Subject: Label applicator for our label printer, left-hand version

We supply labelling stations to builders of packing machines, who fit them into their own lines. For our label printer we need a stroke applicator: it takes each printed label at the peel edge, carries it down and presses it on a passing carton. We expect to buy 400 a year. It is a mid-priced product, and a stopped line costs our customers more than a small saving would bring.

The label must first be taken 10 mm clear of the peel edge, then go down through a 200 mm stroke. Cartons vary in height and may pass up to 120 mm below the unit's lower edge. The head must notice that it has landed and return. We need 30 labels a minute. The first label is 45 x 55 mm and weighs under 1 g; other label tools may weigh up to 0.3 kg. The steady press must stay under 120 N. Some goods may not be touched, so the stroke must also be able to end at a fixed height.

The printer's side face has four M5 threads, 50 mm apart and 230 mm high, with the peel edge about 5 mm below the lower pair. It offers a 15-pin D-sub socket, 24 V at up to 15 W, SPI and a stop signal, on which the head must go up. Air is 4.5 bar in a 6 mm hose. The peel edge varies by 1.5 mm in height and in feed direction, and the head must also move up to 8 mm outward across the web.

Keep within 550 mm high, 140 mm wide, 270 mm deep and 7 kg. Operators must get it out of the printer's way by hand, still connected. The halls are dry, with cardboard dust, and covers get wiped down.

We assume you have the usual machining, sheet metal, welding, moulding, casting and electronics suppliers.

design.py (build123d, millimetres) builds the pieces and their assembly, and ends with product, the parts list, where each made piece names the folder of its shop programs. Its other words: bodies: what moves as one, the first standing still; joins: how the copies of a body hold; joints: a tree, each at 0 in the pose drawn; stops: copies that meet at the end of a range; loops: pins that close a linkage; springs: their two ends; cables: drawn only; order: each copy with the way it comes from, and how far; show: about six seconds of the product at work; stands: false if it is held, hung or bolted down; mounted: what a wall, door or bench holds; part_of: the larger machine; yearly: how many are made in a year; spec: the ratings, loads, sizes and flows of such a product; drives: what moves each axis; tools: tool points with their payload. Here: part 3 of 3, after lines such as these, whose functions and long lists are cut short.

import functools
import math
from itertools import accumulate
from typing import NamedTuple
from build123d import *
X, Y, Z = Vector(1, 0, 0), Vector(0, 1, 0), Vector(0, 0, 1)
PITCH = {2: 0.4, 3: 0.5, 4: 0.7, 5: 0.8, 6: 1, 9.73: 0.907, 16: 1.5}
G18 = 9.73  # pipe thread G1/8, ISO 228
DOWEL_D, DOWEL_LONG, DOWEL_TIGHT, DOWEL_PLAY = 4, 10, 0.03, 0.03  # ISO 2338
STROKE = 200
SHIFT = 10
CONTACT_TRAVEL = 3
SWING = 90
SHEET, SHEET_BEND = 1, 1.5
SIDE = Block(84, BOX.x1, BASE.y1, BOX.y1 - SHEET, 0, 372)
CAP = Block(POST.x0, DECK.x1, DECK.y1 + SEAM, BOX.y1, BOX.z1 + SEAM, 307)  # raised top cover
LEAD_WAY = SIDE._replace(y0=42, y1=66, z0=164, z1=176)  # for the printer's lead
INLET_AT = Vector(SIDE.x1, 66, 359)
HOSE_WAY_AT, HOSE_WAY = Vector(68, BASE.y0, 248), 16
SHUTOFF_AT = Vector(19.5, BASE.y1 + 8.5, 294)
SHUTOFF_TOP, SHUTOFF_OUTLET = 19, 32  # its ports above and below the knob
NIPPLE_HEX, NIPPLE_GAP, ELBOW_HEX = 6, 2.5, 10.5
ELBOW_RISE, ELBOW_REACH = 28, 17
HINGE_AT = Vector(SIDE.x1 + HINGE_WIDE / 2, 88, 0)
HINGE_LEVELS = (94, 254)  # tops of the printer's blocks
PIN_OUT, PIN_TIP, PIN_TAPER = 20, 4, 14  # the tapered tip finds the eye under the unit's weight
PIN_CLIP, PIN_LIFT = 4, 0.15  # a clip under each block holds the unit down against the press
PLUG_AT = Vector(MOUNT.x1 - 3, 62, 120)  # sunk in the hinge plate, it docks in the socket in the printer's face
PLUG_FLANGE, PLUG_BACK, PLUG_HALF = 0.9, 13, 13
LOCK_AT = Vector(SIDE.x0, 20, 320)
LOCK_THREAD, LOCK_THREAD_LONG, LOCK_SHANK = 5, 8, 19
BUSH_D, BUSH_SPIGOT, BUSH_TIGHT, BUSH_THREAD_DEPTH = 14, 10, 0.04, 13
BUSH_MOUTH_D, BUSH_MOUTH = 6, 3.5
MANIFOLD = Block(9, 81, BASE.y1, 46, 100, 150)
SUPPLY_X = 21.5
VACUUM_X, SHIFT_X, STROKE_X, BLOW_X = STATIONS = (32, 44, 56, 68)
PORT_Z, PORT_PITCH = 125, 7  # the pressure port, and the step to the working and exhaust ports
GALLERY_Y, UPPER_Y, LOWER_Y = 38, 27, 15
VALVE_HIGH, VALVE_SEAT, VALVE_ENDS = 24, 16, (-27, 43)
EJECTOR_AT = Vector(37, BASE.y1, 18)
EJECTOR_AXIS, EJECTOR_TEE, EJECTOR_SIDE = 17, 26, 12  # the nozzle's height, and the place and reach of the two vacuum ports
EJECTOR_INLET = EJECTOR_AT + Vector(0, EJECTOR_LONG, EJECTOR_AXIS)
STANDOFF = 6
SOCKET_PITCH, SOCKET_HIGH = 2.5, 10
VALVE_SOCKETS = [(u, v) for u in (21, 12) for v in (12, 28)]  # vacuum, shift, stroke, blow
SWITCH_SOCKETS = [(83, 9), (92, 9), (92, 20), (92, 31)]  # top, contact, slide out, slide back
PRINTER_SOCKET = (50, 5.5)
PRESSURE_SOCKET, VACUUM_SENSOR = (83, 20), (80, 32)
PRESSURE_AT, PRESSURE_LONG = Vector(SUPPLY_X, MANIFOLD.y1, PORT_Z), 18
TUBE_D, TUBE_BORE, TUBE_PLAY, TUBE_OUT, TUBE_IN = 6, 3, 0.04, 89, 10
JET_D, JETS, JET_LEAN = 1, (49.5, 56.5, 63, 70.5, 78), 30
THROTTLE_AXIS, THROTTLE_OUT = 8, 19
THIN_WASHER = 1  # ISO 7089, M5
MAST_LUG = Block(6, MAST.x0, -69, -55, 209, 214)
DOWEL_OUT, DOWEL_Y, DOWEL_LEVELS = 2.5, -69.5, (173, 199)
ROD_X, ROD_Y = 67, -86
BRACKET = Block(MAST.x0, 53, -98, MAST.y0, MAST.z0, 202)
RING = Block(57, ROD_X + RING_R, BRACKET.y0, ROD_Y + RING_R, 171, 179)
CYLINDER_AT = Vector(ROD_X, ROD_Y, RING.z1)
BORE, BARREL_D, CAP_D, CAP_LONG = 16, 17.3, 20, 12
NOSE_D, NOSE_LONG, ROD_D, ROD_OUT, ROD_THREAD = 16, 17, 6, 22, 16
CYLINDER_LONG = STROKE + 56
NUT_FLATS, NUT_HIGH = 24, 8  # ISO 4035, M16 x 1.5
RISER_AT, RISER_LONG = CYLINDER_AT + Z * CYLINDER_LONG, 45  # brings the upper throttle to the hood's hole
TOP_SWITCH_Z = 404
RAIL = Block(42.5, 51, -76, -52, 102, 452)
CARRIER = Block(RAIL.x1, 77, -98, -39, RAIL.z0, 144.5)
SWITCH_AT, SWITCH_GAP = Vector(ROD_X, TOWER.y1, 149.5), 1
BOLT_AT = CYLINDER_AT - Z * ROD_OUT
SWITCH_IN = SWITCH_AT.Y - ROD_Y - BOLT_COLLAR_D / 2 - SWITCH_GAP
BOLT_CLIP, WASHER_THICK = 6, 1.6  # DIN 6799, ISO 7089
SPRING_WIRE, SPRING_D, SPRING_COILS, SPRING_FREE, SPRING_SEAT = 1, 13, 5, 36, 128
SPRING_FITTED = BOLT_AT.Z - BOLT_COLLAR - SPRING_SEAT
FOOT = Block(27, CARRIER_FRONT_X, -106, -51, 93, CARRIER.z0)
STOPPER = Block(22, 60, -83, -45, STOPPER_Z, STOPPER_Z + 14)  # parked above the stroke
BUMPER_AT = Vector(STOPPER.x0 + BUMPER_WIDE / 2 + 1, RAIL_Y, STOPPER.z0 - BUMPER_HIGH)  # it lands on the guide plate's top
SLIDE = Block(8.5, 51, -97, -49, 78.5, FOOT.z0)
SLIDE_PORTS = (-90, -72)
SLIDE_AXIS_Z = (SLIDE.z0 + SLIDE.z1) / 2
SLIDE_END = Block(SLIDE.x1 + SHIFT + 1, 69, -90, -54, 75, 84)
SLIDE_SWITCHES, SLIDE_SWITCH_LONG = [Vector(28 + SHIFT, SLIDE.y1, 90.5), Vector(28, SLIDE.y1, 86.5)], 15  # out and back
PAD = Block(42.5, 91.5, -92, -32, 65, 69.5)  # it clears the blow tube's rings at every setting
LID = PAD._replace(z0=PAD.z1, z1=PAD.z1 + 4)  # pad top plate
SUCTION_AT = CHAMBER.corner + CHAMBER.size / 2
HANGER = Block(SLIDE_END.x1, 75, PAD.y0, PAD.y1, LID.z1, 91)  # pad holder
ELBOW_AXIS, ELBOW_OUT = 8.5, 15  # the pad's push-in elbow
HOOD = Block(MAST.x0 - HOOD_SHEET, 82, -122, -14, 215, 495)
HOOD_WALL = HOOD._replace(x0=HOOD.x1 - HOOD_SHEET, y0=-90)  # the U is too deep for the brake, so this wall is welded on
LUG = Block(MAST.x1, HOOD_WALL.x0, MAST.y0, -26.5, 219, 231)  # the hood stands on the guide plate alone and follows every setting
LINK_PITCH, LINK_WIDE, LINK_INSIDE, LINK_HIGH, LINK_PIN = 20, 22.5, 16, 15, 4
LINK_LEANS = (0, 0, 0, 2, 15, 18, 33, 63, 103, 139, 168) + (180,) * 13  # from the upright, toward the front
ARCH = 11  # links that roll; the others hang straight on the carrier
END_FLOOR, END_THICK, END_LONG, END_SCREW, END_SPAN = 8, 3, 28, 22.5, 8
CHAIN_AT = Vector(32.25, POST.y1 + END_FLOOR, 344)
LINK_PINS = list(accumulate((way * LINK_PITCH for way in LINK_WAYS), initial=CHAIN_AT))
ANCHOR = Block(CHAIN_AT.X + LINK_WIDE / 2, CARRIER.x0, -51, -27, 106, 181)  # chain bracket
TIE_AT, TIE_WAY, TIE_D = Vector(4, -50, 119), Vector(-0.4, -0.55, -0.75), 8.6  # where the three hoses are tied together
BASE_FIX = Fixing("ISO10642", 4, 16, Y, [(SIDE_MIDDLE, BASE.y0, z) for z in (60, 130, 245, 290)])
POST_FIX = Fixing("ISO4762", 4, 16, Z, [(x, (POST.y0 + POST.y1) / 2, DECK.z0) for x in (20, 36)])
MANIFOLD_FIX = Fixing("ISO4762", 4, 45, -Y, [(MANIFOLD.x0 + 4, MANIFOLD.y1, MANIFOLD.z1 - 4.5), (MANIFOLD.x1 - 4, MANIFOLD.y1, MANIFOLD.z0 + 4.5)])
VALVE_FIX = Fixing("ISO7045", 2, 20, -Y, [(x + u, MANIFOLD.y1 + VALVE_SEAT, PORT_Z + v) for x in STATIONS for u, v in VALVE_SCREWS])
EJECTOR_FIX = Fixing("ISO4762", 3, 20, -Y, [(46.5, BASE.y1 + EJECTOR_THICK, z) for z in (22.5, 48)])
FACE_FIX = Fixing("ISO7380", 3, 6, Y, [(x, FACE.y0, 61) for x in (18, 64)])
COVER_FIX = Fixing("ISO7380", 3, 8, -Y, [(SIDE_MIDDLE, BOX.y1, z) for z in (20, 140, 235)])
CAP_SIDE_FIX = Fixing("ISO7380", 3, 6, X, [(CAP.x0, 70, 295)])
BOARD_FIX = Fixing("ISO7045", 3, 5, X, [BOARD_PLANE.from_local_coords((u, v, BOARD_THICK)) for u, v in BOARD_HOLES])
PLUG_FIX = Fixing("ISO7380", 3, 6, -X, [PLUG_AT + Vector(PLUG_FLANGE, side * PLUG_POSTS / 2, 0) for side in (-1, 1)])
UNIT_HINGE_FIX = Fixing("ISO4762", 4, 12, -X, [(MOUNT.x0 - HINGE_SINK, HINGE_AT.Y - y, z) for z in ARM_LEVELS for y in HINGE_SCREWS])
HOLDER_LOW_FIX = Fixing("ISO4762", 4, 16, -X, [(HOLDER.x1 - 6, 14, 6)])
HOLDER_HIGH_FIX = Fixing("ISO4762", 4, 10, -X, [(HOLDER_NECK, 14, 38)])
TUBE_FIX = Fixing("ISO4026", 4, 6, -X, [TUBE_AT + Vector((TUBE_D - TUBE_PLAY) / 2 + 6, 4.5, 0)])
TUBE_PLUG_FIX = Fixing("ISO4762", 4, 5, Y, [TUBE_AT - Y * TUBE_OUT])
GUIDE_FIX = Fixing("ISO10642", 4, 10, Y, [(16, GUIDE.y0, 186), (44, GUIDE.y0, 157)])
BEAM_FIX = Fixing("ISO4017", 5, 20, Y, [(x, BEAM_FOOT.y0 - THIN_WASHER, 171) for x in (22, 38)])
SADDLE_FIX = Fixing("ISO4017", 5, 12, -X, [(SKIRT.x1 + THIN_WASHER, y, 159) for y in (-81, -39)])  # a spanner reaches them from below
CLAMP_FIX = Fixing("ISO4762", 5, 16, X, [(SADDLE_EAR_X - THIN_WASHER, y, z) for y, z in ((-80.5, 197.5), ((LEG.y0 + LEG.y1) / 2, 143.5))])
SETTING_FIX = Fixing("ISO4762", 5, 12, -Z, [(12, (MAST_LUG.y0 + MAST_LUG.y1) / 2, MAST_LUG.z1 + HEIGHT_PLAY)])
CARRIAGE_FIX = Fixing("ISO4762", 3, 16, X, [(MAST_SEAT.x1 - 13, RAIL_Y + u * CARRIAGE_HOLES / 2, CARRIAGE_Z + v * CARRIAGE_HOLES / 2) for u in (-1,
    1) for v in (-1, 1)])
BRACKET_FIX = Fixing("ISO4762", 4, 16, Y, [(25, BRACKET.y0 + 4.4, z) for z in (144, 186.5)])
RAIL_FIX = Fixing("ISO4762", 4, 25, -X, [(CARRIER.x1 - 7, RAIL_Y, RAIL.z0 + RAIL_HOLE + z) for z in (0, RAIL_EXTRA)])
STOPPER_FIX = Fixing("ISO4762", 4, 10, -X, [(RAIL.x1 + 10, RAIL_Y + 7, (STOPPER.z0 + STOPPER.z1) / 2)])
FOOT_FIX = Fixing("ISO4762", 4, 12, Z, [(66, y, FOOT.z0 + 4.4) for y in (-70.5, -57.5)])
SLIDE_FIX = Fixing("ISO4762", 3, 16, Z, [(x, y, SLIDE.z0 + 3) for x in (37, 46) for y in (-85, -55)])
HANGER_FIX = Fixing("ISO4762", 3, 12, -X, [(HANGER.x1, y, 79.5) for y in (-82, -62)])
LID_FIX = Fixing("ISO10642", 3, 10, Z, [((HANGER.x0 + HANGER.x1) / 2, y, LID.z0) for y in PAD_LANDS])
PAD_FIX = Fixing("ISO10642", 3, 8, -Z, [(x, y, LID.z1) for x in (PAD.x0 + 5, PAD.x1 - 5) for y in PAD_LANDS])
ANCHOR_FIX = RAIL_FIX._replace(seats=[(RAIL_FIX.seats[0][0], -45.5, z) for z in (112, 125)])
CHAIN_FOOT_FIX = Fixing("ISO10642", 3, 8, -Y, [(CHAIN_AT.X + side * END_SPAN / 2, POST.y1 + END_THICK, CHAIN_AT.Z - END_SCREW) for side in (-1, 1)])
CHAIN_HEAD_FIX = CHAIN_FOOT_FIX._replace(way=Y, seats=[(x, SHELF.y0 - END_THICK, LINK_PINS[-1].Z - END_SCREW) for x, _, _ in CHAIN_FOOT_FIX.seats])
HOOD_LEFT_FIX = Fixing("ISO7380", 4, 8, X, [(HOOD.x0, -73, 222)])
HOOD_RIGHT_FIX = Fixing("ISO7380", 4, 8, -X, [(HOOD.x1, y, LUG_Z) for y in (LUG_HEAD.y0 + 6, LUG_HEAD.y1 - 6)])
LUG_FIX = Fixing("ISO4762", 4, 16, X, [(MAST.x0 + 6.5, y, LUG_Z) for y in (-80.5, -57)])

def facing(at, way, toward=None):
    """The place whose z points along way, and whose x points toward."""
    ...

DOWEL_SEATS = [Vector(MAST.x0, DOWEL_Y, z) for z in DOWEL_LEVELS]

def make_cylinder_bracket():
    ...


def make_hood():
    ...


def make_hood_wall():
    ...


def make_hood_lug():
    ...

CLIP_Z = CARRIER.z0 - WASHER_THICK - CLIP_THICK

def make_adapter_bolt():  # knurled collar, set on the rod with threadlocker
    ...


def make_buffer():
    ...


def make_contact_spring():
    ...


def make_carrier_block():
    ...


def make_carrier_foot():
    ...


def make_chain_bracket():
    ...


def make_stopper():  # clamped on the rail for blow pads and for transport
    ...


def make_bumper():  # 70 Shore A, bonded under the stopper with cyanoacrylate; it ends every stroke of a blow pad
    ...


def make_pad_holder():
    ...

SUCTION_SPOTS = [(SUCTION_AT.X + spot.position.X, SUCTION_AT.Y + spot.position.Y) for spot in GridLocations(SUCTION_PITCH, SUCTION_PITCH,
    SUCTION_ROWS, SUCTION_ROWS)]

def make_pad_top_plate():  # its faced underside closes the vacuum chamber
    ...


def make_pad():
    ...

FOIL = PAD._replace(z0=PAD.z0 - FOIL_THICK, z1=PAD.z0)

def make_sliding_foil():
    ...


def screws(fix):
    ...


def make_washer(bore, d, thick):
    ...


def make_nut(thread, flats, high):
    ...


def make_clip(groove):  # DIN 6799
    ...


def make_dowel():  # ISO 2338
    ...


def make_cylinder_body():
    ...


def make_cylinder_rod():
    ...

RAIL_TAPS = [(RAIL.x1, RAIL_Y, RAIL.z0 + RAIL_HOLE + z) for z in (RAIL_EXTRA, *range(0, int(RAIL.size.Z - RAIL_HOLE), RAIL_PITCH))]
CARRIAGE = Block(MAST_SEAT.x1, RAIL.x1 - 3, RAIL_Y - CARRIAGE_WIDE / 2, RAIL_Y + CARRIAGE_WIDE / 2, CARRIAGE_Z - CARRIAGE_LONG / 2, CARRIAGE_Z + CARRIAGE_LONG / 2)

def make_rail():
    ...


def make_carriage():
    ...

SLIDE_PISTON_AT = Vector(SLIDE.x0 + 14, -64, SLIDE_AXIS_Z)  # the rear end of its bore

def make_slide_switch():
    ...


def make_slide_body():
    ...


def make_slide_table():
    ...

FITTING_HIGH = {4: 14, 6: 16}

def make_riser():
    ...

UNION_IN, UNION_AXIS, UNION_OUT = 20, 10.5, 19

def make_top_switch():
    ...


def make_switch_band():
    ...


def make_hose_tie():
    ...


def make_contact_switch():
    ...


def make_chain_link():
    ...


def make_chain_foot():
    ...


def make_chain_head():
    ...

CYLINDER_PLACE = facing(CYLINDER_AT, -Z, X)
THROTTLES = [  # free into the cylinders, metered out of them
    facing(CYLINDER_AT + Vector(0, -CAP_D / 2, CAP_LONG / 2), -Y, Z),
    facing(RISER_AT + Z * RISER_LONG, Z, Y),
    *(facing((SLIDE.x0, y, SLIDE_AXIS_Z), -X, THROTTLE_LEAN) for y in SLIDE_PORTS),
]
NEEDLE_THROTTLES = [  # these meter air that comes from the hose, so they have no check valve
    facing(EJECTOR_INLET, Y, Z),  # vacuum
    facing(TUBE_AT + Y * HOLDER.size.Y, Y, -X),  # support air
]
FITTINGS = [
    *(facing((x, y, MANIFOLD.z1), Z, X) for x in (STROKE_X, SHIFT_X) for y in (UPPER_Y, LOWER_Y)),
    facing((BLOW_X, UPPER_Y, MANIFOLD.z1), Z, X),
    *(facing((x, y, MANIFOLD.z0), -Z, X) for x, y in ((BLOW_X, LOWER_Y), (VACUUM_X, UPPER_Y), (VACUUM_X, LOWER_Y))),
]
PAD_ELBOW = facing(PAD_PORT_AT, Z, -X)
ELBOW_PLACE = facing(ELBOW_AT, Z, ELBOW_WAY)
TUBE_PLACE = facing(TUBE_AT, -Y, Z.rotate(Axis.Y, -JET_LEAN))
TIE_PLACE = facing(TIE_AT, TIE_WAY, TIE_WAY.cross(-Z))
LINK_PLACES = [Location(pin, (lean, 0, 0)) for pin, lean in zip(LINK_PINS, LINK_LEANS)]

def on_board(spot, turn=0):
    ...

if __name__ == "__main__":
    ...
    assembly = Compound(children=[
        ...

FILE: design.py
        *[facing(seat - X * DOWEL_OUT, X) * make_dowel() for seat in DOWEL_SEATS],  # Dowel
        *screws(CLAMP_FIX),  # Clamp screw
        *[facing(seat, X) * make_washer(5.3, 10, THIN_WASHER) for seat in CLAMP_FIX.seats],  # Clamp washer
        *screws(SETTING_FIX),  # Setting screw
        facing(SETTING_FIX.on(MAST_LUG.z0)[0], -Z, Y) * make_nut(5, 8, 2.5),  # Setting nut-1
        Location(CARRIAGE.corner) * make_carriage(),  # Carriage-1
        Location(RAIL.corner) * make_rail(),  # Rail-1
        *screws(CARRIAGE_FIX),  # Carriage screw
        Location(BRACKET.corner) * make_cylinder_bracket(),  # Cylinder bracket-1
        *screws(BRACKET_FIX),  # Bracket screw
        CYLINDER_PLACE * make_cylinder_body(),  # Cylinder-1
        CYLINDER_PLACE * make_cylinder_rod(),  # Piston rod-1
        facing((ROD_X, ROD_Y, RING.z0), -Z, X) * make_nut(NOSE_D, NUT_FLATS, NUT_HIGH),  # Cylinder nut-1
        Location(RISER_AT) * make_riser(),  # Port extension-1
        Location((ROD_X, ROD_Y, TOP_SWITCH_Z)) * make_top_switch(),  # Top switch-1
        Location((ROD_X, ROD_Y, TOP_SWITCH_Z)) * make_switch_band(),  # Switch band-1
        Location(BOLT_AT) * make_adapter_bolt(),  # Adapter bolt-1
        Location((ROD_X, ROD_Y, CARRIER.z1)) * make_buffer(),  # Buffer-1
        Location((ROD_X, ROD_Y, SPRING_SEAT)) * make_contact_spring(),  # Contact spring-1
        facing((ROD_X, ROD_Y, CARRIER.z0), -Z) * make_washer(8.4, 16, WASHER_THICK),  # Bolt washer-1
        Location((ROD_X, ROD_Y, CLIP_Z)) * make_clip(BOLT_CLIP),  # Bolt clip-1
        Location(CARRIER.corner) * make_carrier_block(),  # Carrier block-1
        *screws(RAIL_FIX),  # Rail screw
        facing(SWITCH_AT, Y, X) * make_contact_switch(),  # Contact switch-1
        Location(FOOT.corner) * make_carrier_foot(),  # Carrier foot-1
        *screws(FOOT_FIX),  # Foot screw
        Location(ANCHOR.corner) * make_chain_bracket(),  # Chain bracket-1
        *screws(ANCHOR_FIX),  # Rail screw
        Location(STOPPER.corner) * make_stopper(),  # Stopper-1
        *screws(STOPPER_FIX),  # Stopper screw
        Location(BUMPER_AT) * make_bumper(),  # Bumper-1
        Location(SLIDE.corner) * make_slide_body(),  # Slide-1
        Location(SLIDE_END.corner) * make_slide_table(),  # Slide table-1
        *[Location(spot) * make_slide_switch() for spot in SLIDE_SWITCHES],  # Slide switch
        *screws(SLIDE_FIX),  # Slide screw
        Location(HANGER.corner) * make_pad_holder(),  # Pad holder-1
        *screws(HANGER_FIX),  # Pad holder screw
        Location(LID.corner) * make_pad_top_plate(),  # Pad top plate-1
        *screws(LID_FIX),  # Top plate screw
        Location(PAD.corner) * make_pad(),  # Pad-1
        *screws(PAD_FIX),  # Pad screw
        Location(FOIL.corner) * make_sliding_foil(),  # Sliding foil-1
        Location(CHAIN_AT) * make_chain_foot(),  # Chain foot-1
        *[place * make_chain_link() for place in LINK_PLACES],  # Chain link
        Location(LINK_PINS[-1], (180, 0, 0)) * make_chain_head(),  # Chain head-1
        *screws(CHAIN_FOOT_FIX),  # Chain foot screw
        *screws(CHAIN_HEAD_FIX),  # Chain head screw
        TIE_PLACE * make_hose_tie(),  # Hose tie-1
        Location(LUG.corner) * make_hood_lug(),  # Hood lug-1
        *screws(LUG_FIX),  # Lug screw
        Location(HOOD.corner) * make_hood(),  # Hood-1
        Location(HOOD_WALL.corner) * make_hood_wall(),  # Hood wall-1
        *screws(HOOD_LEFT_FIX),  # Hood screw
        *screws(HOOD_RIGHT_FIX),  # Hood screw
    ])

# ---------------------------------------------------------------- the product
PALE, GREY, DARK, BRIGHT, STEEL = "#e4e4da anodised aluminium", "#a9b0a6 anodised aluminium", "#3c3f3a anodised aluminium", "aluminium", "stainless steel"
ALUMINIUM = "aluminium 6061-T6"


def made(folder, finish, material=ALUMINIUM, **more):
    return {"folder": folder, "material": material, "finish": finish, **more}


def bought(name, material, finish, grams, *threads):
    return {"bought": name, "material": material, "finish": finish, "grams": grams, **({"threads": list(threads)} if threads else {})}


def standard(fix, **more):
    return {"bought": f"{fix.standard} M{fix.size}x{fix.length}", "finish": STEEL, **more}


def thread(male, d, start, way, long, pitch=None):
    return {"male": male, "d": d, "pitch": pitch or PITCH[d], "from": Vector(start), "to": Vector(start) + way * long}


def male(d, long, pitch=None):
    return thread(True, d, (0, 0, 0), -Z, long, pitch)


def spacer(size, long, grams):
    return bought(f"male-female hexagon standoff M{size} x {long:g} + {2 * size}, brass", "brass", "nickel", grams, male(size, 2 * size),
        thread(False, size, (0, 0, long), -Z, min(long - 1, 8)))


def copies(name, first, last=None):
    """Copies 1 to first, or first to last."""
    return [f"{name}-{k}" for k in (range(first, last + 1) if last else range(1, first + 1))]


def ones(*names):
    return [f"{name}-1" for name in names]


def put(names, way, travel=30):
    return {"put": [names] if isinstance(names, str) else names, "from": way, "travel": travel}


def first(name):
    return {"put": [name]}


def group(name, steps, way, travel):
    return [{"group": name, "steps": steps}, put("@" + name, way, travel)]


def throttle(k, way, piece="Throttle"):
    return put([f"{piece}-{k}", f"{piece} collar-{k}"], way)


CYLINDER = "round air cylinder ISO 6432, 16 x 200, axial rear port, magnetic piston, 90 N at 4.5 bar"
RAIL_SET = "profile rail and carriage miniature 12 wide, long, ball chain, 350 long, tapped from below, 5.9 kN"
MINI_SLIDE = "flat pneumatic mini slide cylinder 10 x 10 with ball guide, magnetic piston, 35 N at 4.5 bar"
CHAIN = "energy chain 16 x 10 inside, pitch 20, radius 28, 24 links with end brackets"
SHUTOFF = "shut-off valve 3/2, G1/8 to 6 mm hose, 10 bar"
INLET_ELBOW = "push-in elbow, female G1/8, 6 mm hose, 10 bar"
THROTTLE = "one-way flow control valve M5, meter-out, 4 mm hose, 10 bar"
NEEDLE_THROTTLE = "flow control valve M5 without check valve, 4 mm hose, 10 bar"

PIECES = {
    "Base plate": made("base_plate", BRIGHT),
    "Side plate": made("side_plate", BRIGHT),
    "Hinge plate": made("hinge_plate", BRIGHT),
    "Hinge block": made("hinge_block", BRIGHT),
    "Hinge arm": made("hinge_arm", BRIGHT),
    "Hood lug": made("hood_lug", BRIGHT),
    "Deck": made("deck", PALE),
    "Chain post": made("chain_post", PALE),
    "Valve block": made("valve_block", BRIGHT),
    "Tube holder": made("tube_holder", GREY),
    "Beam guide": made("beam_guide", PALE),
    "Cross beam": made("cross_beam", PALE),
    "Saddle": made("saddle", PALE),
    "Guide plate": made("guide_plate", PALE),
    "Cylinder bracket": made("cylinder_bracket", GREY),
    "Carrier block": made("carrier_block", PALE),
    "Carrier foot": made("carrier_foot", PALE),
    "Chain bracket": made("chain_bracket", PALE),
    "Stopper": made("stopper", PALE),
    "Pad holder": made("pad_holder", DARK),
    "Pad top plate": made("pad_top_plate", DARK),
    "Pad": made("pad", DARK),
    "Face plate": made("face_plate", PALE, "aluminium 5052-H32"),
    "Hood": made("hood", STEEL, "stainless steel 304"),
    "Hood wall": made("hood_wall", STEEL, "stainless steel 304"),
    "Valve cover": made("valve_cover", STEEL, "stainless steel 304"),
    "Top cover": made("top_cover", STEEL, "stainless steel 304"),
    "Sliding foil": made("sliding_foil", "white plastic", "PET"),
    "Buffer": made("buffer", "black rubber", "rubber NBR"),
    "Bumper": made("bumper", "black rubber", "rubber NBR"),
    "Hinge pin": made("hinge_pin", STEEL, "stainless steel 303"),
    "Lock screw": made("lock_screw", STEEL, "stainless steel 303", threads=[thread(True, LOCK_THREAD, (0, 0, -LOCK_SHANK), Z, LOCK_THREAD_LONG)]),
    "Lock bush": made("lock_bush", "brass", "brass C360", threads=[thread(False, LOCK_THREAD, (0, 0, BUSH_MOUTH), Z, BUSH_THREAD_DEPTH - BUSH_MOUTH)]),
    "Adapter bolt": made("adapter_bolt", STEEL, "stainless steel 303"),
    "Blow tube": made("blow_tube", STEEL, "stainless steel 304"),
    "Tube collar": made("tube_collar", "black plastic", "PTFE"),
    "Tube ring": made("tube_ring", "black plastic", "PTFE"),
    "End ring": made("tube_ring", "grey plastic", "PTFE"),
    "Contact spring": made("contact_spring", STEEL, "spring steel"),
    "Control board": made("control_board", "green plastic", "FR4"),
    "Cylinder": bought(CYLINDER, "stainless steel 304 and aluminium", STEEL, 120, thread(True, NOSE_D, (0, 0, 0), Z, NOSE_LONG),
        thread(False, 5, (0, CAP_D / 2, -CAP_LONG / 2), -Y, 5), thread(False, 5, (0, 0, -CYLINDER_LONG), Z, 5)),
    "Piston rod": bought(CYLINDER, "stainless steel", "chrome", 66, thread(True, ROD_D, (0, 0, ROD_OUT), Z, ROD_THREAD)),
    "Cylinder nut": {"bought": f"ISO4035 M{NOSE_D}x{PITCH[NOSE_D]}", "finish": STEEL},
    "Port extension": bought(f"male-female pipe extension M5 x {RISER_LONG}, 10 bar", "brass", "nickel", 19, male(5, 4),
        thread(False, 5, (0, 0, RISER_LONG), -Z, 5)),
    "Rail": bought(RAIL_SET, "bearing steel", "#77735f steel", 530, *(thread(False, 4, Vector(spot) - RAIL.corner, -X, RAIL.size.X) for spot in RAIL_TAPS)),
    "Carriage": bought(RAIL_SET, "bearing steel", "ground steel", 105, *(thread(False, 3, spot - CARRIAGE.corner, X, 4) for spot in CARRIAGE_FIX.on(CARRIAGE.x0))),
    "Slide": bought(MINI_SLIDE, "aluminium", PALE, 65, *(thread(False, 5, Vector(SLIDE.x0, y, SLIDE_AXIS_Z) - SLIDE.corner, X, 4.5) for y in SLIDE_PORTS)),
    "Slide table": bought(MINI_SLIDE, "steel", "ground steel", 50, *(thread(False, 3, spot - SLIDE_END.corner, -X,
        SLIDE_END.size.X - 0.2) for spot in HANGER_FIX.on(SLIDE_END.x1))),
    "Chain link": bought(CHAIN, "polyamide", "black plastic", 3),
    "Chain foot": bought(CHAIN, "polyamide", "black plastic", 5),
    "Chain head": bought(CHAIN, "polyamide", "black plastic", 5),
    "Cylinder valve": bought("pneumatic solenoid valve 5/2, 10 mm wide, on sub-base, 24 V DC 1 W", "aluminium", BRIGHT, 42),
    "Blow valve": bought("pneumatic solenoid valve 3/2, universal porting, -0.9 to 8 bar, 10 mm wide, on sub-base, 24 V DC 1 W", "aluminium", BRIGHT, 42),
    "Double valve": bought("pneumatic solenoid valve 2 x 3/2, 10 mm wide, on sub-base, 24 V DC 2 x 1 W", "aluminium", BRIGHT, 48),
    "Ejector": bought("vacuum ejector, nozzle 0.7, with silencer, M5 inlet, 4 mm hose, -0.6 bar", "pom", "black plastic", 26,
        thread(False, 5, EJECTOR_INLET - EJECTOR_AT, -Y, 5)),
    "Shut-off valve": bought(SHUTOFF, "pbt", "black plastic", 20, thread(False, G18, (0, 0, SHUTOFF_TOP), -Z, 7)),
    "Shut-off knob": bought(SHUTOFF, "pom", "#5aa9e6 plastic", 5),
    "Nipple": bought("double nipple G1/8", "brass", "nickel", 11, male(G18, 6), thread(True, G18, (0, 0, NIPPLE_HEX), Z, NIPPLE_GAP + 5)),
    "Inlet elbow nut": bought(INLET_ELBOW, "brass", "nickel", 10, thread(False, G18, (0, 0, 0), Z, 5)),
    "Inlet elbow": bought(INLET_ELBOW, "pbt", "black plastic", 5),
    "Inlet elbow collar": bought(INLET_ELBOW, "pom", "#5aa9e6 plastic", 0.2),
    "Inlet union": bought("push-in bulkhead elbow M12 x 1, 6 mm hose, 10 bar", "brass", "nickel", 30, male(12, UNION_IN - 4, 1)),
    "Union nut": bought("panel nut M12 x 1", "brass", "nickel", 3, thread(False, 12, (0, 0, 0), Z, 4, 1)),
    "Throttle": bought(THROTTLE, "brass", "nickel", 9, male(5, 4)),
    "Throttle collar": bought(THROTTLE, "pom", "#4a62b8 plastic", 0.1),
    "Needle throttle": bought(NEEDLE_THROTTLE, "brass", "nickel", 9, male(5, 4)),
    "Needle throttle collar": bought(NEEDLE_THROTTLE, "pom", "black plastic", 0.1),
    "Fitting": bought("miniature push-in fitting M5, 4 mm hose, 10 bar", "brass", "nickel", 3.5, male(5, 4)),
    "Supply fitting": bought("push-in fitting G1/8, 6 mm hose, 10 bar", "brass", "nickel", 11, male(G18, 6)),
    "Small elbow": bought("miniature push-in elbow M5, 4 mm hose, 10 bar", "pbt and brass", "black plastic", 3, male(5, 3.5)),
    "Silencer": bought("sintered silencer M5", "bronze", "brass", 2, male(5, 3.5)),
    "Blanking plug": bought("blanking plug M5 with seal", "brass", "nickel", 1.5, male(5, 3.5)),

    "Printer plug": bought("D-sub plug, 15 pins, 5 A, moulded on its lead", "steel and pbt", "nickel", 12),
    "Lead socket": bought("keyed board connector with plug, 3 poles, 2.5 mm, 3 A", "polyamide", "white plastic", 0.6),
    "Printer socket": bought("keyed board connector with plug, 8 poles, 2.5 mm, 3 A", "polyamide", "white plastic", 1.4),
    "Pressure sensor": bought("screw-in pressure sensor M5, 0 to 10 bar, output 1 to 5 V, 24 V 15 mA", "stainless steel and pbt", STEEL, 4, male(5, 3.5)),
    "Vacuum sensor": bought("board pressure sensor -1 to 0 bar, 5 V", "pps", "black plastic", 0.4),
    "Top switch": bought("magnetic cylinder switch, 24 V 10 mA", "polyamide", "black plastic", 3),
    "Slide switch": bought("magnetic cylinder switch for a round groove, with clamp screw, 24 V 10 mA", "polyamide", "black plastic", 0.5),
    "Switch band": bought("band clip for a switch on a 16 mm cylinder", "stainless steel", STEEL, 1.5) | {"flexible": True},
    "Hose tie": bought("cable tie 2.5 x 100, cut off", "polyamide", "white plastic", 0.2) | {"flexible": True},
    "Contact switch": bought("inductive proximity switch M5 x 0.5, range 2.5 mm, 24 V 10 mA", "stainless steel", STEEL, 4, male(5, SWITCH_IN, 0.5)),
    "Standoff": spacer(3, STANDOFF, 1.3),
    "Cover post": spacer(3, SIDE.x0 - CAP.x0 - SHEET, 15),
    "Dowel": {"bought": f"ISO2338 {DOWEL_D}x{DOWEL_LONG}"},
    "Hinge dowel": {"bought": f"ISO2338 {DOWEL_D}x{DOWEL_LONG}"},
    "Hinge clip": {"bought": f"DIN6799 {PIN_CLIP}"},
    "Saddle washer": {"bought": "ISO7089 M5"},
    "Clamp washer": {"bought": "ISO7089 M5"},
    "Beam washer": {"bought": "ISO7089 M5"},
    "Bolt washer": {"bought": "ISO7089 M8"},
    "Bolt clip": {"bought": f"DIN6799 {BOLT_CLIP}"},
    "Setting nut": {"bought": "ISO4035 M5"},
    "Tube seal": {"bought": "ORING 3x1.5"},  # drawn round; the tube squeezes it to 1.2
    "Hinge screw": standard(UNIT_HINGE_FIX),
    "Frame screw": standard(BASE_FIX),
    "Post screw": standard(POST_FIX),
    "Face screw": standard(FACE_FIX, finish="blackened steel"),
    "Cover screw": standard(COVER_FIX),
    "Top cover screw": standard(CAP_SIDE_FIX),
    "Board screw": standard(BOARD_FIX),
    "Plug screw": standard(PLUG_FIX),
    "Valve block screw": standard(MANIFOLD_FIX),
    "Valve screw": standard(VALVE_FIX),
    "Air part screw": standard(EJECTOR_FIX),
    "Holder screw": standard(HOLDER_LOW_FIX),
    "Short holder screw": standard(HOLDER_HIGH_FIX),
    "Tube set screw": standard(TUBE_FIX),
    "Tube plug": standard(TUBE_PLUG_FIX),  # set in thread sealant
    "Guide screw": standard(GUIDE_FIX),
    "Beam screw": standard(BEAM_FIX),
    "Saddle screw": standard(SADDLE_FIX),
    "Clamp screw": standard(CLAMP_FIX),
    "Setting screw": standard(SETTING_FIX),
    "Carriage screw": standard(CARRIAGE_FIX),
    "Bracket screw": standard(BRACKET_FIX),
    "Rail screw": standard(RAIL_FIX),
    "Foot screw": standard(FOOT_FIX),
    "Stopper screw": standard(STOPPER_FIX),
    "Slide screw": standard(SLIDE_FIX),
    "Pad holder screw": standard(HANGER_FIX, finish="blackened steel"),
    "Top plate screw": standard(LID_FIX),
    "Pad screw": standard(PAD_FIX, finish="blackened steel"),
    "Chain foot screw": standard(CHAIN_FOOT_FIX),
    "Chain head screw": standard(CHAIN_HEAD_FIX),
    "Hood screw": standard(HOOD_LEFT_FIX),
    "Lug screw": standard(LUG_FIX),
}

LINKS = [f"link {k + 1}" for k in range(ARCH)]
# Every link is hinged on the next. Those that hang straight through the whole stroke ride on the carrier as one body
HANGING = copies("Chain link", ARCH + 1, len(LINK_LEANS)) + ones("Chain head")
ON_BOARD = copies("Lead socket", 9) + ones("Printer socket", "Vacuum sensor")
BODIES = {
    "printer": [*ones("Hinge plate", "Lock bush", "Printer plug"), *copies("Plug screw", 2), *copies("Hinge block", 2), *copies("Hinge screw", 4),
        *copies("Hinge dowel", 4)],
    "unit": [
        *ones("Side plate", "Base plate", "Deck", "Chain post", "Face plate", "Valve cover", "Top cover", "Top cover screw", "Cover post",
            "Control board", "Valve block", "Blow valve", "Double valve", "Supply fitting", "Pressure sensor", "Ejector"),
        *ones("Shut-off valve", "Nipple", "Inlet elbow nut", "Inlet elbow", "Inlet elbow collar", "Inlet union", "Union nut"),
        *ones("Tube holder", "Holder screw", "Short holder screw", "Tube seal", "Blow tube", "Tube set screw", "Tube collar", "End ring", "Tube plug"),
        *ones("Beam guide", "Cross beam", "Saddle", "Guide plate", "Setting screw", "Setting nut", "Carriage", "Cylinder bracket", "Cylinder",
            "Cylinder nut", "Port extension", "Top switch", "Switch band", "Chain foot", "Hood lug", "Hood", "Hood wall"),
        *(name for piece in ("Hinge arm", "Hinge pin", "Hinge clip", "Post screw", "Face screw", "Valve block screw", "Cylinder valve", "Blanking plug",
            "Silencer", "Guide screw", "Beam washer", "Beam screw", "Saddle washer", "Saddle screw", "Clamp washer", "Clamp screw", "Dowel",
            "Bracket screw", "Chain foot screw", "Lug screw") for name in copies(piece, 2)),
        *(name for piece in ("Cover screw", "Standoff", "Board screw", "Air part screw", "Tube ring", "Carriage screw") for name in copies(piece, 4)),
        *(name for piece in ("Throttle", "Throttle collar", "Needle throttle", "Needle throttle collar") for name in copies(piece, 2)),
        *copies("Hood screw", 3), *copies("Hinge screw", 5, 8), *copies("Hinge dowel", 5, 8), *copies("Frame screw", 6), *copies("Valve screw", 8),
        *copies("Fitting", 8), *ON_BOARD,
    ],
    "lock screw": ones("Lock screw"),
    "knob": ones("Shut-off knob"),
    "rod": ones("Piston rod", "Adapter bolt", "Bolt washer", "Bolt clip"),
    "carrier": [
        *ones("Rail", "Carrier block", "Buffer", "Contact spring", "Contact switch", "Carrier foot", "Chain bracket", "Stopper", "Stopper screw",
            "Bumper", "Slide", "Hose tie"),
        *(name for piece in ("Slide switch", "Foot screw", "Chain head screw") for name in copies(piece, 2)),
        *copies("Rail screw", 4), *copies("Slide screw", 4), *copies("Throttle", 3, 4), *copies("Throttle collar", 3, 4), *HANGING,
    ],
    "pad": [*ones("Slide table", "Pad holder", "Pad top plate", "Small elbow", "Pad", "Sliding foil"), *copies("Pad holder screw", 2),
        *copies("Top plate screw", 2), *copies("Pad screw", 4)],
    **{link: [name] for link, name in zip(LINKS, copies("Chain link", ARCH))},
}

LOCK_TURNS = 10 * 360
LINK_BEND = 42  # the most that a link turns on the next, at radius 28
LINK_BENDS = [b - a for a, b in zip((0, *LINK_LEANS), LINK_LEANS)]
JOINTS = [
    {"name": "swing", "type": "hinge", "on": "printer", "moves": "unit", "at": HINGE_AT + Z * HINGE_LEVELS[0], "axis": -Z, "range": [0, SWING],
        "after": {"lock": LOCK_TURNS}, "holds_by": ["Lock screw-1", "Side plate-1"]},
    # The lock screw comes off the bush's thread, and then swings with the side plate, in which it is captive
    {"name": "lock", "type": "screw", "on": "printer", "moves": "lock screw", "at": LOCK_AT, "axis": -X, "pitch": PITCH[LOCK_THREAD],
        "range": [0, LOCK_TURNS], "comes_out": True},
    {"name": "shut-off", "type": "hinge", "on": "unit", "moves": "knob", "at": SHUTOFF_AT, "axis": X, "range": [0, 90],
        "holds_by": ["Shut-off knob-1", "Shut-off valve-1"]},
    # The piston's 200 mm serve stroke and contact together, and it drives the carrier through the contact spring and buffer
    {"name": "stroke", "type": "slide", "on": "unit", "moves": "carrier", "at": CYLINDER_AT, "axis": -Z, "range": [0, STROKE]},
    {"name": "contact", "type": "slide", "on": "carrier", "moves": "rod", "at": (ROD_X, ROD_Y, SPRING_SEAT), "axis": -Z, "range": [0, CONTACT_TRAVEL]},
    {"name": "shift", "type": "slide", "on": "carrier", "moves": "pad", "at": SLIDE_PISTON_AT, "axis": -X, "range": [0, SHIFT]},
    *({"name": link, "type": "hinge", "on": on, "moves": link, "at": pin, "axis": X, "range": [-bend, LINK_BEND - bend], "limp": True} for link, on,
        pin, bend in zip(LINKS, ["unit", *LINKS], LINK_PINS, LINK_BENDS)),
]

ORDER = [
    first("Side plate-1"),
    put(copies("Hinge dowel", 5, 8), X),
    put("Inlet union-1", X, 40),
    put("Union nut-1", -X),
    put(copies("Standoff", 4), -X),
    *group("board", [first("Control board-1"), put(ON_BOARD, -X)], -X, 30),
    put(copies("Board screw", 4), -X),
    put("Cover post-1", -X),
    put("Base plate-1", -Y),
    put(copies("Frame screw", 4), -Y),
    put("Deck-1", Z, 70),
    put(copies("Frame screw", 5, 6), -Y),
    put(ones("Shut-off valve", "Shut-off knob"), Z, 60),
    put(copies("Air part screw", 3, 4), Y),
    put("Nipple-1", Z),
    put("Chain post-1", Z, 80),
    put(copies("Post screw", 2), -Z),
    *group("valves", [
        first("Valve block-1"),
        put(["Blanking plug-1", *copies("Silencer", 2)], -X),
        put("Blanking plug-2", X),
        put(["Supply fitting-1", *copies("Fitting", 5)], Z),
        put(copies("Fitting", 6, 8), -Z),
        put("Pressure sensor-1", Y),
        put(copies("Cylinder valve", 2) + ones("Blow valve", "Double valve"), Y),
        put(copies("Valve screw", 8), Y),
    ], Y, 90),
    put(copies("Valve block screw", 2), Y, 50),
    put("Ejector-1", Y, 80),
    put(copies("Air part screw", 2), Y),
    throttle(1, Y, "Needle throttle"),
    *group("blow tube", [
        first("Tube holder-1"),
        throttle(2, Y, "Needle throttle"),
        put("Tube seal-1", -Y),
        put("Blow tube-1", -Y),
        put("Tube set screw-1", X),
        put("Tube collar-1", -Y, 100),
        *(put(name, -Y, 50) for name in [*copies("Tube ring", 4), "End ring-1"]),
        put("Tube plug-1", -Y),
    ], X, 40),
    put(ones("Holder screw", "Short holder screw"), X),
    put("Face plate-1", -Y),
    put(copies("Face screw", 2), -Y),
    put("Beam guide-1", -Y),
    put(copies("Guide screw", 2), -Y),
    put("Cross beam-1", -Y),
    put(copies("Beam washer", 2), -Y),
    put(copies("Beam screw", 2), -Y),
    put("Saddle-1", X),
    put(copies("Saddle washer", 2), X),
    put(copies("Saddle screw", 2), X),
    *group("guide", [first("Guide plate-1"), put(copies("Dowel", 2), -X), put(ones("Carriage", "Rail"), X), put(copies("Carriage screw", 4), -X)], X, 40),
    put("Clamp washer-1", Z, 50),
    put("Clamp washer-2", -X),
    put(copies("Clamp screw", 2), -X),
    put("Setting nut-1", -X),
    put("Setting screw-1", Z),
    {"group": "chain", "steps": [
        first("Chain head-1"),
        put("Chain bracket-1", Y),
        put(copies("Chain head screw", 2), -Y),
        *({"put": [name], "in_place": "opened"} for name in [*reversed(copies("Chain link", len(LINK_LEANS))), "Chain foot-1"]),  # cheeks spring over pins
    ]},
    {"put": ["@chain"], "path": [X * 26, Z * 360]},
    put(copies("Chain foot screw", 2), Y),
    put("Hood lug-1", Z, 290),
    put(copies("Lug screw", 2), -X),
    put("Cylinder bracket-1", -Y, 40),
    put(copies("Bracket screw", 2), -Y),
    *group("cylinder", [{"put": ones("Cylinder", "Piston rod")}, put("Top switch-1", Y), {"put": ["Switch band-1"], "in_place": "opened"},
        throttle(1, -Y), put("Port extension-1", Z), throttle(2, Z)], Z, 60),
    put("Cylinder nut-1", -Z, 40),
    put("Adapter bolt-1", -Z),
    *group("carrier", [
        first("Carrier block-1"),
        put("Contact spring-1", Z),
        put("Buffer-1", Z),
        put("Contact switch-1", Y),
    ], -Z, 90),
    put("Bolt washer-1", -Z),
    put("Bolt clip-1", X),
    put(copies("Rail screw", 4), X, 40),
    put("Carrier foot-1", -Z, 40),
    put(copies("Foot screw", 2), -Z),
    *group("slide", [{"put": ones("Slide", "Slide table")}, put(copies("Slide switch", 2), X, 40), throttle(3, -X), throttle(4, -X)], -Z, 40),
    put(copies("Slide screw", 4), -Z),
    *group("pad", [
        first("Pad top plate-1"),
        put("Pad holder-1", Z),
        put(copies("Top plate screw", 2), -Z),
        put("Pad-1", -Z),
        put(copies("Pad screw", 4), Z),
        put("Small elbow-1", Z),
        put("Sliding foil-1", -Z),
    ], X, 50),
    put(copies("Pad holder screw", 2), X),
    *group("stopper", [first("Stopper-1"), put("Bumper-1", -Z)], Z, 30),
    put("Stopper screw-1", X),
    put(ones("Inlet elbow nut", "Inlet elbow", "Inlet elbow collar"), Z, 15),
    {"put": ["Hose tie-1"], "in_place": "tied"},
    *group("hood", [first("Hood-1"), put("Hood wall-1", X)], Z, 300),
    put("Hood screw-1", -X),
    put(copies("Hood screw", 2, 3), X),
    put("Valve cover-1", -X, 100),
    {"put": ["Top cover-1"], "path": [Z * 26, Y * 60]},
    put(copies("Cover screw", 4), Y),
    put("Top cover screw-1", -X),
    *(step for k in (1, 2) for step in group(f"hinge {k}", [first(f"Hinge arm-{k}"), put(f"Hinge pin-{k}", -Z)], X, 30)),
    put(copies("Hinge screw", 5, 8), X),
    {"group": "mount", "steps": [first("Hinge plate-1"), put("Lock bush-1", -X), put(copies("Hinge dowel", 4), -X), put(copies("Hinge block", 2), -X),
        put(copies("Hinge screw", 4), -X)]},
    {"put": ["@mount"], "path": [-Z * (PIN_OUT + 2), X * 40]},
    put(copies("Hinge clip", 2), Y),
    put("Printer plug-1", X),
    put(copies("Plug screw", 2), X),
    {"put": ["Lock screw-1"], "path": [-X * (LOCK_SHANK + 1), Z * 60]},
]

# how the chain's links lean as the arch comes down, one link at a time
ROLLING = [
    *(LINK_LEANS[k:k + ARCH] for k in range(4)),
    (14, 17, 32, 63, 103, 140, 170, 176, 177, 178, 179),
    (15, 36, 65, 104, 138, 167, 175, 176, 177, 178, 179),
]
ARCH_FLANKS = (7, 10)


def rolled(links, seconds):
    bends = [b - a for a, b in zip((0, *ROLLING[links]), ROLLING[links])]
    turns = {link: bend - drawn for k, (link, bend, drawn) in enumerate(zip(LINKS, bends, LINK_BENDS)) if k + links not in ARCH_FLANKS}
    return {"move": {"stroke": min(2 * LINK_PITCH * links, STROKE - CONTACT_TRAVEL), **turns}, "seconds": seconds, "steady": True}


def moved(seconds, **joints):
    return {"move": joints, "seconds": seconds}


CYCLE = [
    moved(0.4, shift=SHIFT),  # the pad draws the label off the peel edge
    *(rolled(k, 0.2) for k in range(1, len(ROLLING))),
    moved(0.15, contact=CONTACT_TRAVEL),  # it meets the product
    moved(0.15, contact=0),
    *(rolled(k, 0.2) for k in reversed(range(len(ROLLING) - 1))),
    moved(0.4, shift=0),
]

# Electrics. The printer supplies 24 V, 0.63 A at most, and SPI through the D-sub plug; a regulator on the board makes 5 V, 30 mA.
#   stroke valve, shift valve: one coil each, 24 V 42 mA, switches Q1 and Q5, a three-core lead each
#   blow valve, one coil, and vacuum and support air valve, two coils: switches Q2 to Q4, 42 mA a coil, a three-core lead each
#   top switch, contact switch, two slide switches: 24 V 10 mA, inputs of the controller through dividers; the last three leads run in the chain
#   the stroke waits for the slide's back switch, the shift for the top switch, and the label's feed for the slide's out switch
#   supply pressure sensor: 24 V 15 mA, screwed into the valve block, a three-core lead to an analogue input
#   vacuum sensor: 5 V, on the board, on a 4 mm hose from the ejector; the blow valve shuts it off from the blow air
# No brake and no stop button: the printer's stop input drops the coils, and the rod then goes up and the slide draws back.
# The shut-off valve vents both cylinders; the carrier then sinks through its throttle unless the stopper holds it.
# Air, 4.5 bar: inlet union, hose loop, shut-off valve, valve block, then cylinder, slide, ejector, pad and blow tube.
# Hoses and leads end at the mouths of their fittings and plugs, and the cores of a lead are one cable
HOSE, SUPPLY_HOSE, LEAD = (4, "white plastic"), (6, "white plastic"), (2.5, "light grey plastic")


def cable(kind, *points):
    return {"d": kind[0], "finish": kind[1], "through": [[body, Vector(at), Vector(way).normalized()] for body, at, way in points]}


def on(body, *points):
    return [(body, at, way) for at, way in points]


def mouth(place, at, way):
    """A point in a fitting's mouth, and the way along the hose."""
    return (place * Pos(at)).position, (place * Pos(way)).position - place.position


def throttle_mouth(k, sense, places=THROTTLES):
    return mouth(places[k], (THROTTLE_OUT - 2, 0, THROTTLE_AXIS), X * sense)


def pad_mouth(sense):
    return mouth(PAD_ELBOW, (ELBOW_OUT - 2, 0, ELBOW_AXIS), X * sense)


def fitting_mouth(k):
    return mouth(FITTINGS[k], (0, 0, FITTING_HIGH[4] - 2), Z)


def ejector_mouth(side, sense):
    return EJECTOR_AT + Vector(side * (EJECTOR_SIDE - 2), EJECTOR_TEE, EJECTOR_AXIS), X * side * sense


def socket_mouth(spot, sense=1):
    return (on_board(spot) * Pos(Z=SOCKET_HIGH)).position, X * sense


def valve_mouth(x):
    return (x, MANIFOLD.y1 + 18, PORT_Z + VALVE_ENDS[1]), Z


def in_tie(k):
    return mouth(TIE_PLACE * Rot(Z=(270, 30, 150)[k]), X * (TIE_D - HOSE[0]) / 2, Z)


def through_chain(across, out):
    """A lane from under the top cover, up the chain and over the arch, to the chain's head."""
    foot, head = CHAIN_AT + Vector(across, out, 0), LINK_PINS[-1] + Vector(across, -out, 0)
    arch = [(body, *mouth(place, (across, out, LINK_PITCH / 2), Z)) for body, place in zip([*LINKS, "carrier"], LINK_PLACES)]
    return [*on("unit", ((foot.X, foot.Y, CAP.z1 - 6), Z), (foot - Z * 10, Z)), *arch, ("carrier", head - Z * END_LONG, -Z)]


CABLES = [
    cable(SUPPLY_HOSE, *on("unit", (INLET_AT - X * (UNION_IN - 2), -X), ((36, 71, 371), (-0.93, -0.1, 0.3)), ((9, 54, 361), (-0.25, -0.75, -0.6)),
        mouth(ELBOW_PLACE, (ELBOW_REACH - 2, 0, ELBOW_RISE), -X))),
    cable(SUPPLY_HOSE, *on("unit", (SHUTOFF_AT - Z * (SHUTOFF_OUTLET - 2), -Z), ((SUPPLY_X, UPPER_Y, MANIFOLD.z1 + FITTING_HIGH[6] - 2), -Z))),
    # main cylinder: down stroke and return
    cable(HOSE, *on("unit", fitting_mouth(0), ((56, 25, 228), Z), (HOSE_WAY_AT + Vector(-3, 6, 3), -Y), ((66, -42, 290), Z),
        ((ROD_X, -46, 465), Z), throttle_mouth(1, -1))),
    cable(HOSE, *on("unit", fitting_mouth(1), ((58, 15, 200), (0.1, 0.1, 1)), ((68, 23, 232), (0.2, 0, 1)), (HOSE_WAY_AT + Vector(3, 6, 2), -Y),
        ((77, -50, 248), (0.08, -1, 0)), ((78.2, -86, 246), -Y), throttle_mouth(0, -1))),
    # short slide: out and back
    cable(HOSE, *on("unit", fitting_mouth(2), ((32, 42, 258), Z)), *through_chain(0, -1.4),
        *on("carrier", ((22, -37, 138), (-0.6, -0.3, -0.75)), in_tie(0), throttle_mouth(3, -1))),
    cable(HOSE, *on("unit", fitting_mouth(3), ((37, 42, 258), Z)), *through_chain(4.6, -1.4),
        *on("carrier", ((25, -40.5, 139), (-0.7, -0.3, -0.65)), in_tie(1), throttle_mouth(2, -1))),
    # vacuum and blow pulse to the pad
    cable(HOSE, *on("unit", fitting_mouth(4), ((52, 42, 208), (-0.6, 0.25, 0.75)), ((27.5, 44, 258), Z)), *through_chain(-4.6, -1.4),
        *on("carrier", ((18, -35, 138), (-0.6, -0.3, -0.75)), in_tie(2), ((-4, -58, 94), (0, -0.1, -1)), ((10, -56, 73), (0.9, 0.35, -0.15))),
        ("pad", *pad_mouth(-1))),
    cable(HOSE, *on("unit", fitting_mouth(5), ((68, 28, 54), (-0.1, 0.35, -1)), ejector_mouth(1, -1))),
    cable(HOSE, *on("unit", ejector_mouth(-1, 1), ((11, 46, 56), (0, 0.4, 1)), ((11, 62, 112), Z), ((12, 66, 215), Z), socket_mouth(VACUUM_SENSOR))),
    # ejector air and support air
    cable(HOSE, *on("unit", fitting_mouth(6), ((34.5, 47.5, 70), Y), throttle_mouth(0, -1, NEEDLE_THROTTLES))),
    cable(HOSE, *on("unit", fitting_mouth(7), ((46, 15, 65), (0.75, 0, -0.65)), ((61, 20, 34), (0.1, 0.3, -1)), throttle_mouth(1, -1, NEEDLE_THROTTLES))),
    # leads
    cable(LEAD, *on("unit", valve_mouth(VACUUM_X), socket_mouth(VALVE_SOCKETS[0]))),
    cable(LEAD, *on("unit", valve_mouth(SHIFT_X), socket_mouth(VALVE_SOCKETS[1]))),
    cable(LEAD, *on("unit", valve_mouth(STROKE_X), ((54, 55, 185), (0, -0.4, 1)), socket_mouth(VALVE_SOCKETS[2]))),
    cable(LEAD, *on("unit", valve_mouth(BLOW_X), ((58, 66, 187), (-0.1, 0, 1)), socket_mouth(VALVE_SOCKETS[3]))),
    cable(LEAD, *on("unit", (PRESSURE_AT + Y * PRESSURE_LONG, Y), ((SUPPLY_X, 74, 136), Z), ((24, 58, 225), Z), socket_mouth(PRESSURE_SOCKET))),
    # the printer's lead crosses on the hinge's axis, so the swing only twists it
    cable((4, LEAD[1]), *on("printer", (PLUG_AT + Vector(3 - PLUG_BACK, PLUG_HALF, 0), Y), (HINGE_AT + Z * (PLUG_AT.Z + 13), Z)),
        *on("unit", ((97, 74, 162), (0, -0.9, 0.45)), (LEAD_WAY.corner + LEAD_WAY.size / 2, (-0.7, -0.7, 0.1)), ((68, 44, 186), (-0.5, 0, 0.85)),
        ((52, 48, 218), Z), socket_mouth(PRINTER_SOCKET))),
    cable(LEAD, *on("unit", socket_mouth(SWITCH_SOCKETS[0], -1), ((55, 46, 256), (0, -0.2, -1)), ((62, 30, 243), (0.3, -1, 0)),
        (HOSE_WAY_AT + Vector(0, 6, -4), -Y), ((70, -50, 245), -Y), ((69, -73, 272), Z), ((ROD_X, ROD_Y + BARREL_D / 2 + 3, TOP_SWITCH_Z - 12), Z))),
    cable(LEAD, *on("unit", socket_mouth(SWITCH_SOCKETS[1], -1)), *through_chain(4.6, 2.6),
        *on("carrier", ((36, -38, 122), -Z), ((47, -37, 101), (0.9, 0.2, -0.3)), ((62, -29, 106), (0.5, 0.3, 0.8)), ((ROD_X, -28, 134), Z),
        (SWITCH_AT + Y * 7, -Y))),
    cable(LEAD, *on("unit", socket_mouth(SWITCH_SOCKETS[2], -1)), *through_chain(0, 2.6),
        *on("carrier", ((34.5, -41, 145), -Z), ((32, -38, 118), -Z), ((36, -37, 102), (0.3, 0, -1)), (SLIDE_SWITCHES[0] + Y * 2, -Y))),
    cable(LEAD, *on("unit", socket_mouth(SWITCH_SOCKETS[3], -1)), *through_chain(-4.6, 2.6),
        *on("carrier", ((31.5, -41.5, 145), -Z), ((29, -38, 118), -Z), ((30, -36, 98), (-0.1, 0, -1)), (SLIDE_SWITCHES[1] + Y * 2, -Y))),
]

product = {
    "name": "Stroke label applicator, left-hand, 200 mm",
    "yearly": 400,
    "part_of": "label printer",
    "stands": False,
    "mounted": ["Hinge plate-1"],
    "pieces": PIECES,
    "bodies": BODIES,
    "joins": [
        ["Hinge pin-1", "Hinge arm-1", "press"],
        ["Hinge pin-2", "Hinge arm-2", "press"],
        *([name, "Hinge plate-1", "press"] for name in copies("Hinge dowel", 4)),
        *([name, "Side plate-1", "press"] for name in copies("Hinge dowel", 5, 8)),
        ["Lock bush-1", "Hinge plate-1", "press"],
        *([name, "Guide plate-1", "press"] for name in copies("Dowel", 2)),
        *([name, "Blow tube-1", "press"] for name in [*copies("Tube ring", 4), *ones("End ring", "Tube collar")]),
        *([name, "Control board-1", "solder"] for name in ON_BOARD),
        *(["Switch band-1", name, "clamp"] for name in ones("Cylinder", "Top switch")),
        *([name, "Slide-1", "clamp"] for name in copies("Slide switch", 2)),
        *([a, b, "snap"] for a, b in zip(HANGING, HANGING[1:])),  # snapped pins, on which the links are free to turn
        ["Bolt clip-1", "Adapter bolt-1", "snap"],
        *([f"Hinge clip-{k}", f"Hinge pin-{k}", "snap"] for k in (1, 2)),
        ["Hood wall-1", "Hood-1", "weld"],
        ["Sliding foil-1", "Pad-1", "glue"],
        ["Bumper-1", "Stopper-1", "glue"],
        ["Buffer-1", "Carrier block-1", "glue"],
    ],
    "joints": JOINTS,
    "loops": [{"between": [LINKS[-1], "carrier"], "at": LINK_PINS[ARCH], "axis": X}],
    "stops": [
        {"joint": "swing", "at": 0, "between": ["Side plate-1", "Lock bush-1"]},
        {"joint": "swing", "at": SWING, "between": ["Hinge arm-1", "Hinge plate-1"]},
        {"joint": "contact", "at": 0, "between": ["Carrier block-1", "Bolt washer-1"]},
        {"joint": "contact", "at": CONTACT_TRAVEL, "between": ["Buffer-1", "Adapter bolt-1"]},
    ],
    "springs": [{"copy": "Contact spring-1", "from": ["carrier", (ROD_X, ROD_Y, SPRING_SEAT)], "to": ["rod", (ROD_X, ROD_Y, SPRING_SEAT + SPRING_FITTED)]}],
    # At 4.5 bar the 16 mm bore gives 90 N out and 78 N back, the 10 mm bore 35 N and 30 N.
    "drives": [
        {"joint": "stroke", "by": ["Cylinder-1", "Piston rod-1"], "rated": 78, "peak": 90, "speed": 500, "brake": False},
        {"joint": "shift", "by": ["Slide-1", "Slide table-1"], "rated": 30, "peak": 35, "speed": 100, "brake": False},
    ],
    "tools": [{"on": "Pad-1", "at": (SUCTION_AT.X, SUCTION_AT.Y, FOIL.z0), "payload_kg": 0.3}],
    "cables": CABLES,
    "order": ORDER,
    "show": CYCLE * 2,
    "spec": {
        "grams": 5500,
        "volts": 24,
        "watts": 15,
        "loads": [{"on": "Pad-1", "newtons": 90, "way": Z}],  # the cylinder's full push on the product
        "flows": [
            {"of": "air", "bar": 4.5, "in": mouth(ELBOW_PLACE, (ELBOW_REACH - 4, 0, ELBOW_RISE), X)[0], "out": SHUTOFF_AT - Z * (SHUTOFF_OUTLET - 3),
                "open": {"shut-off": 0}, "shut": {"shut-off": 90}, "bore": 3.5},
            {"of": "air", "bar": 2, "in": throttle_mouth(1, 1, NEEDLE_THROTTLES)[0], "out": mouth(TUBE_PLACE, (TUBE_D / 2 - 0.5, 0, JETS[1]), X)[0],
                "bore": 0.8},
            # the blow pulse, which reaches the line's pressure if the pad is shut; the vacuum of 0.6 bar draws the other way
            {"of": "air", "bar": 4.5, "in": pad_mouth(1)[0], "out": (*SUCTION_SPOTS[0], PAD.z0 + 1), "bore": 0.8},
        ],
    },
}
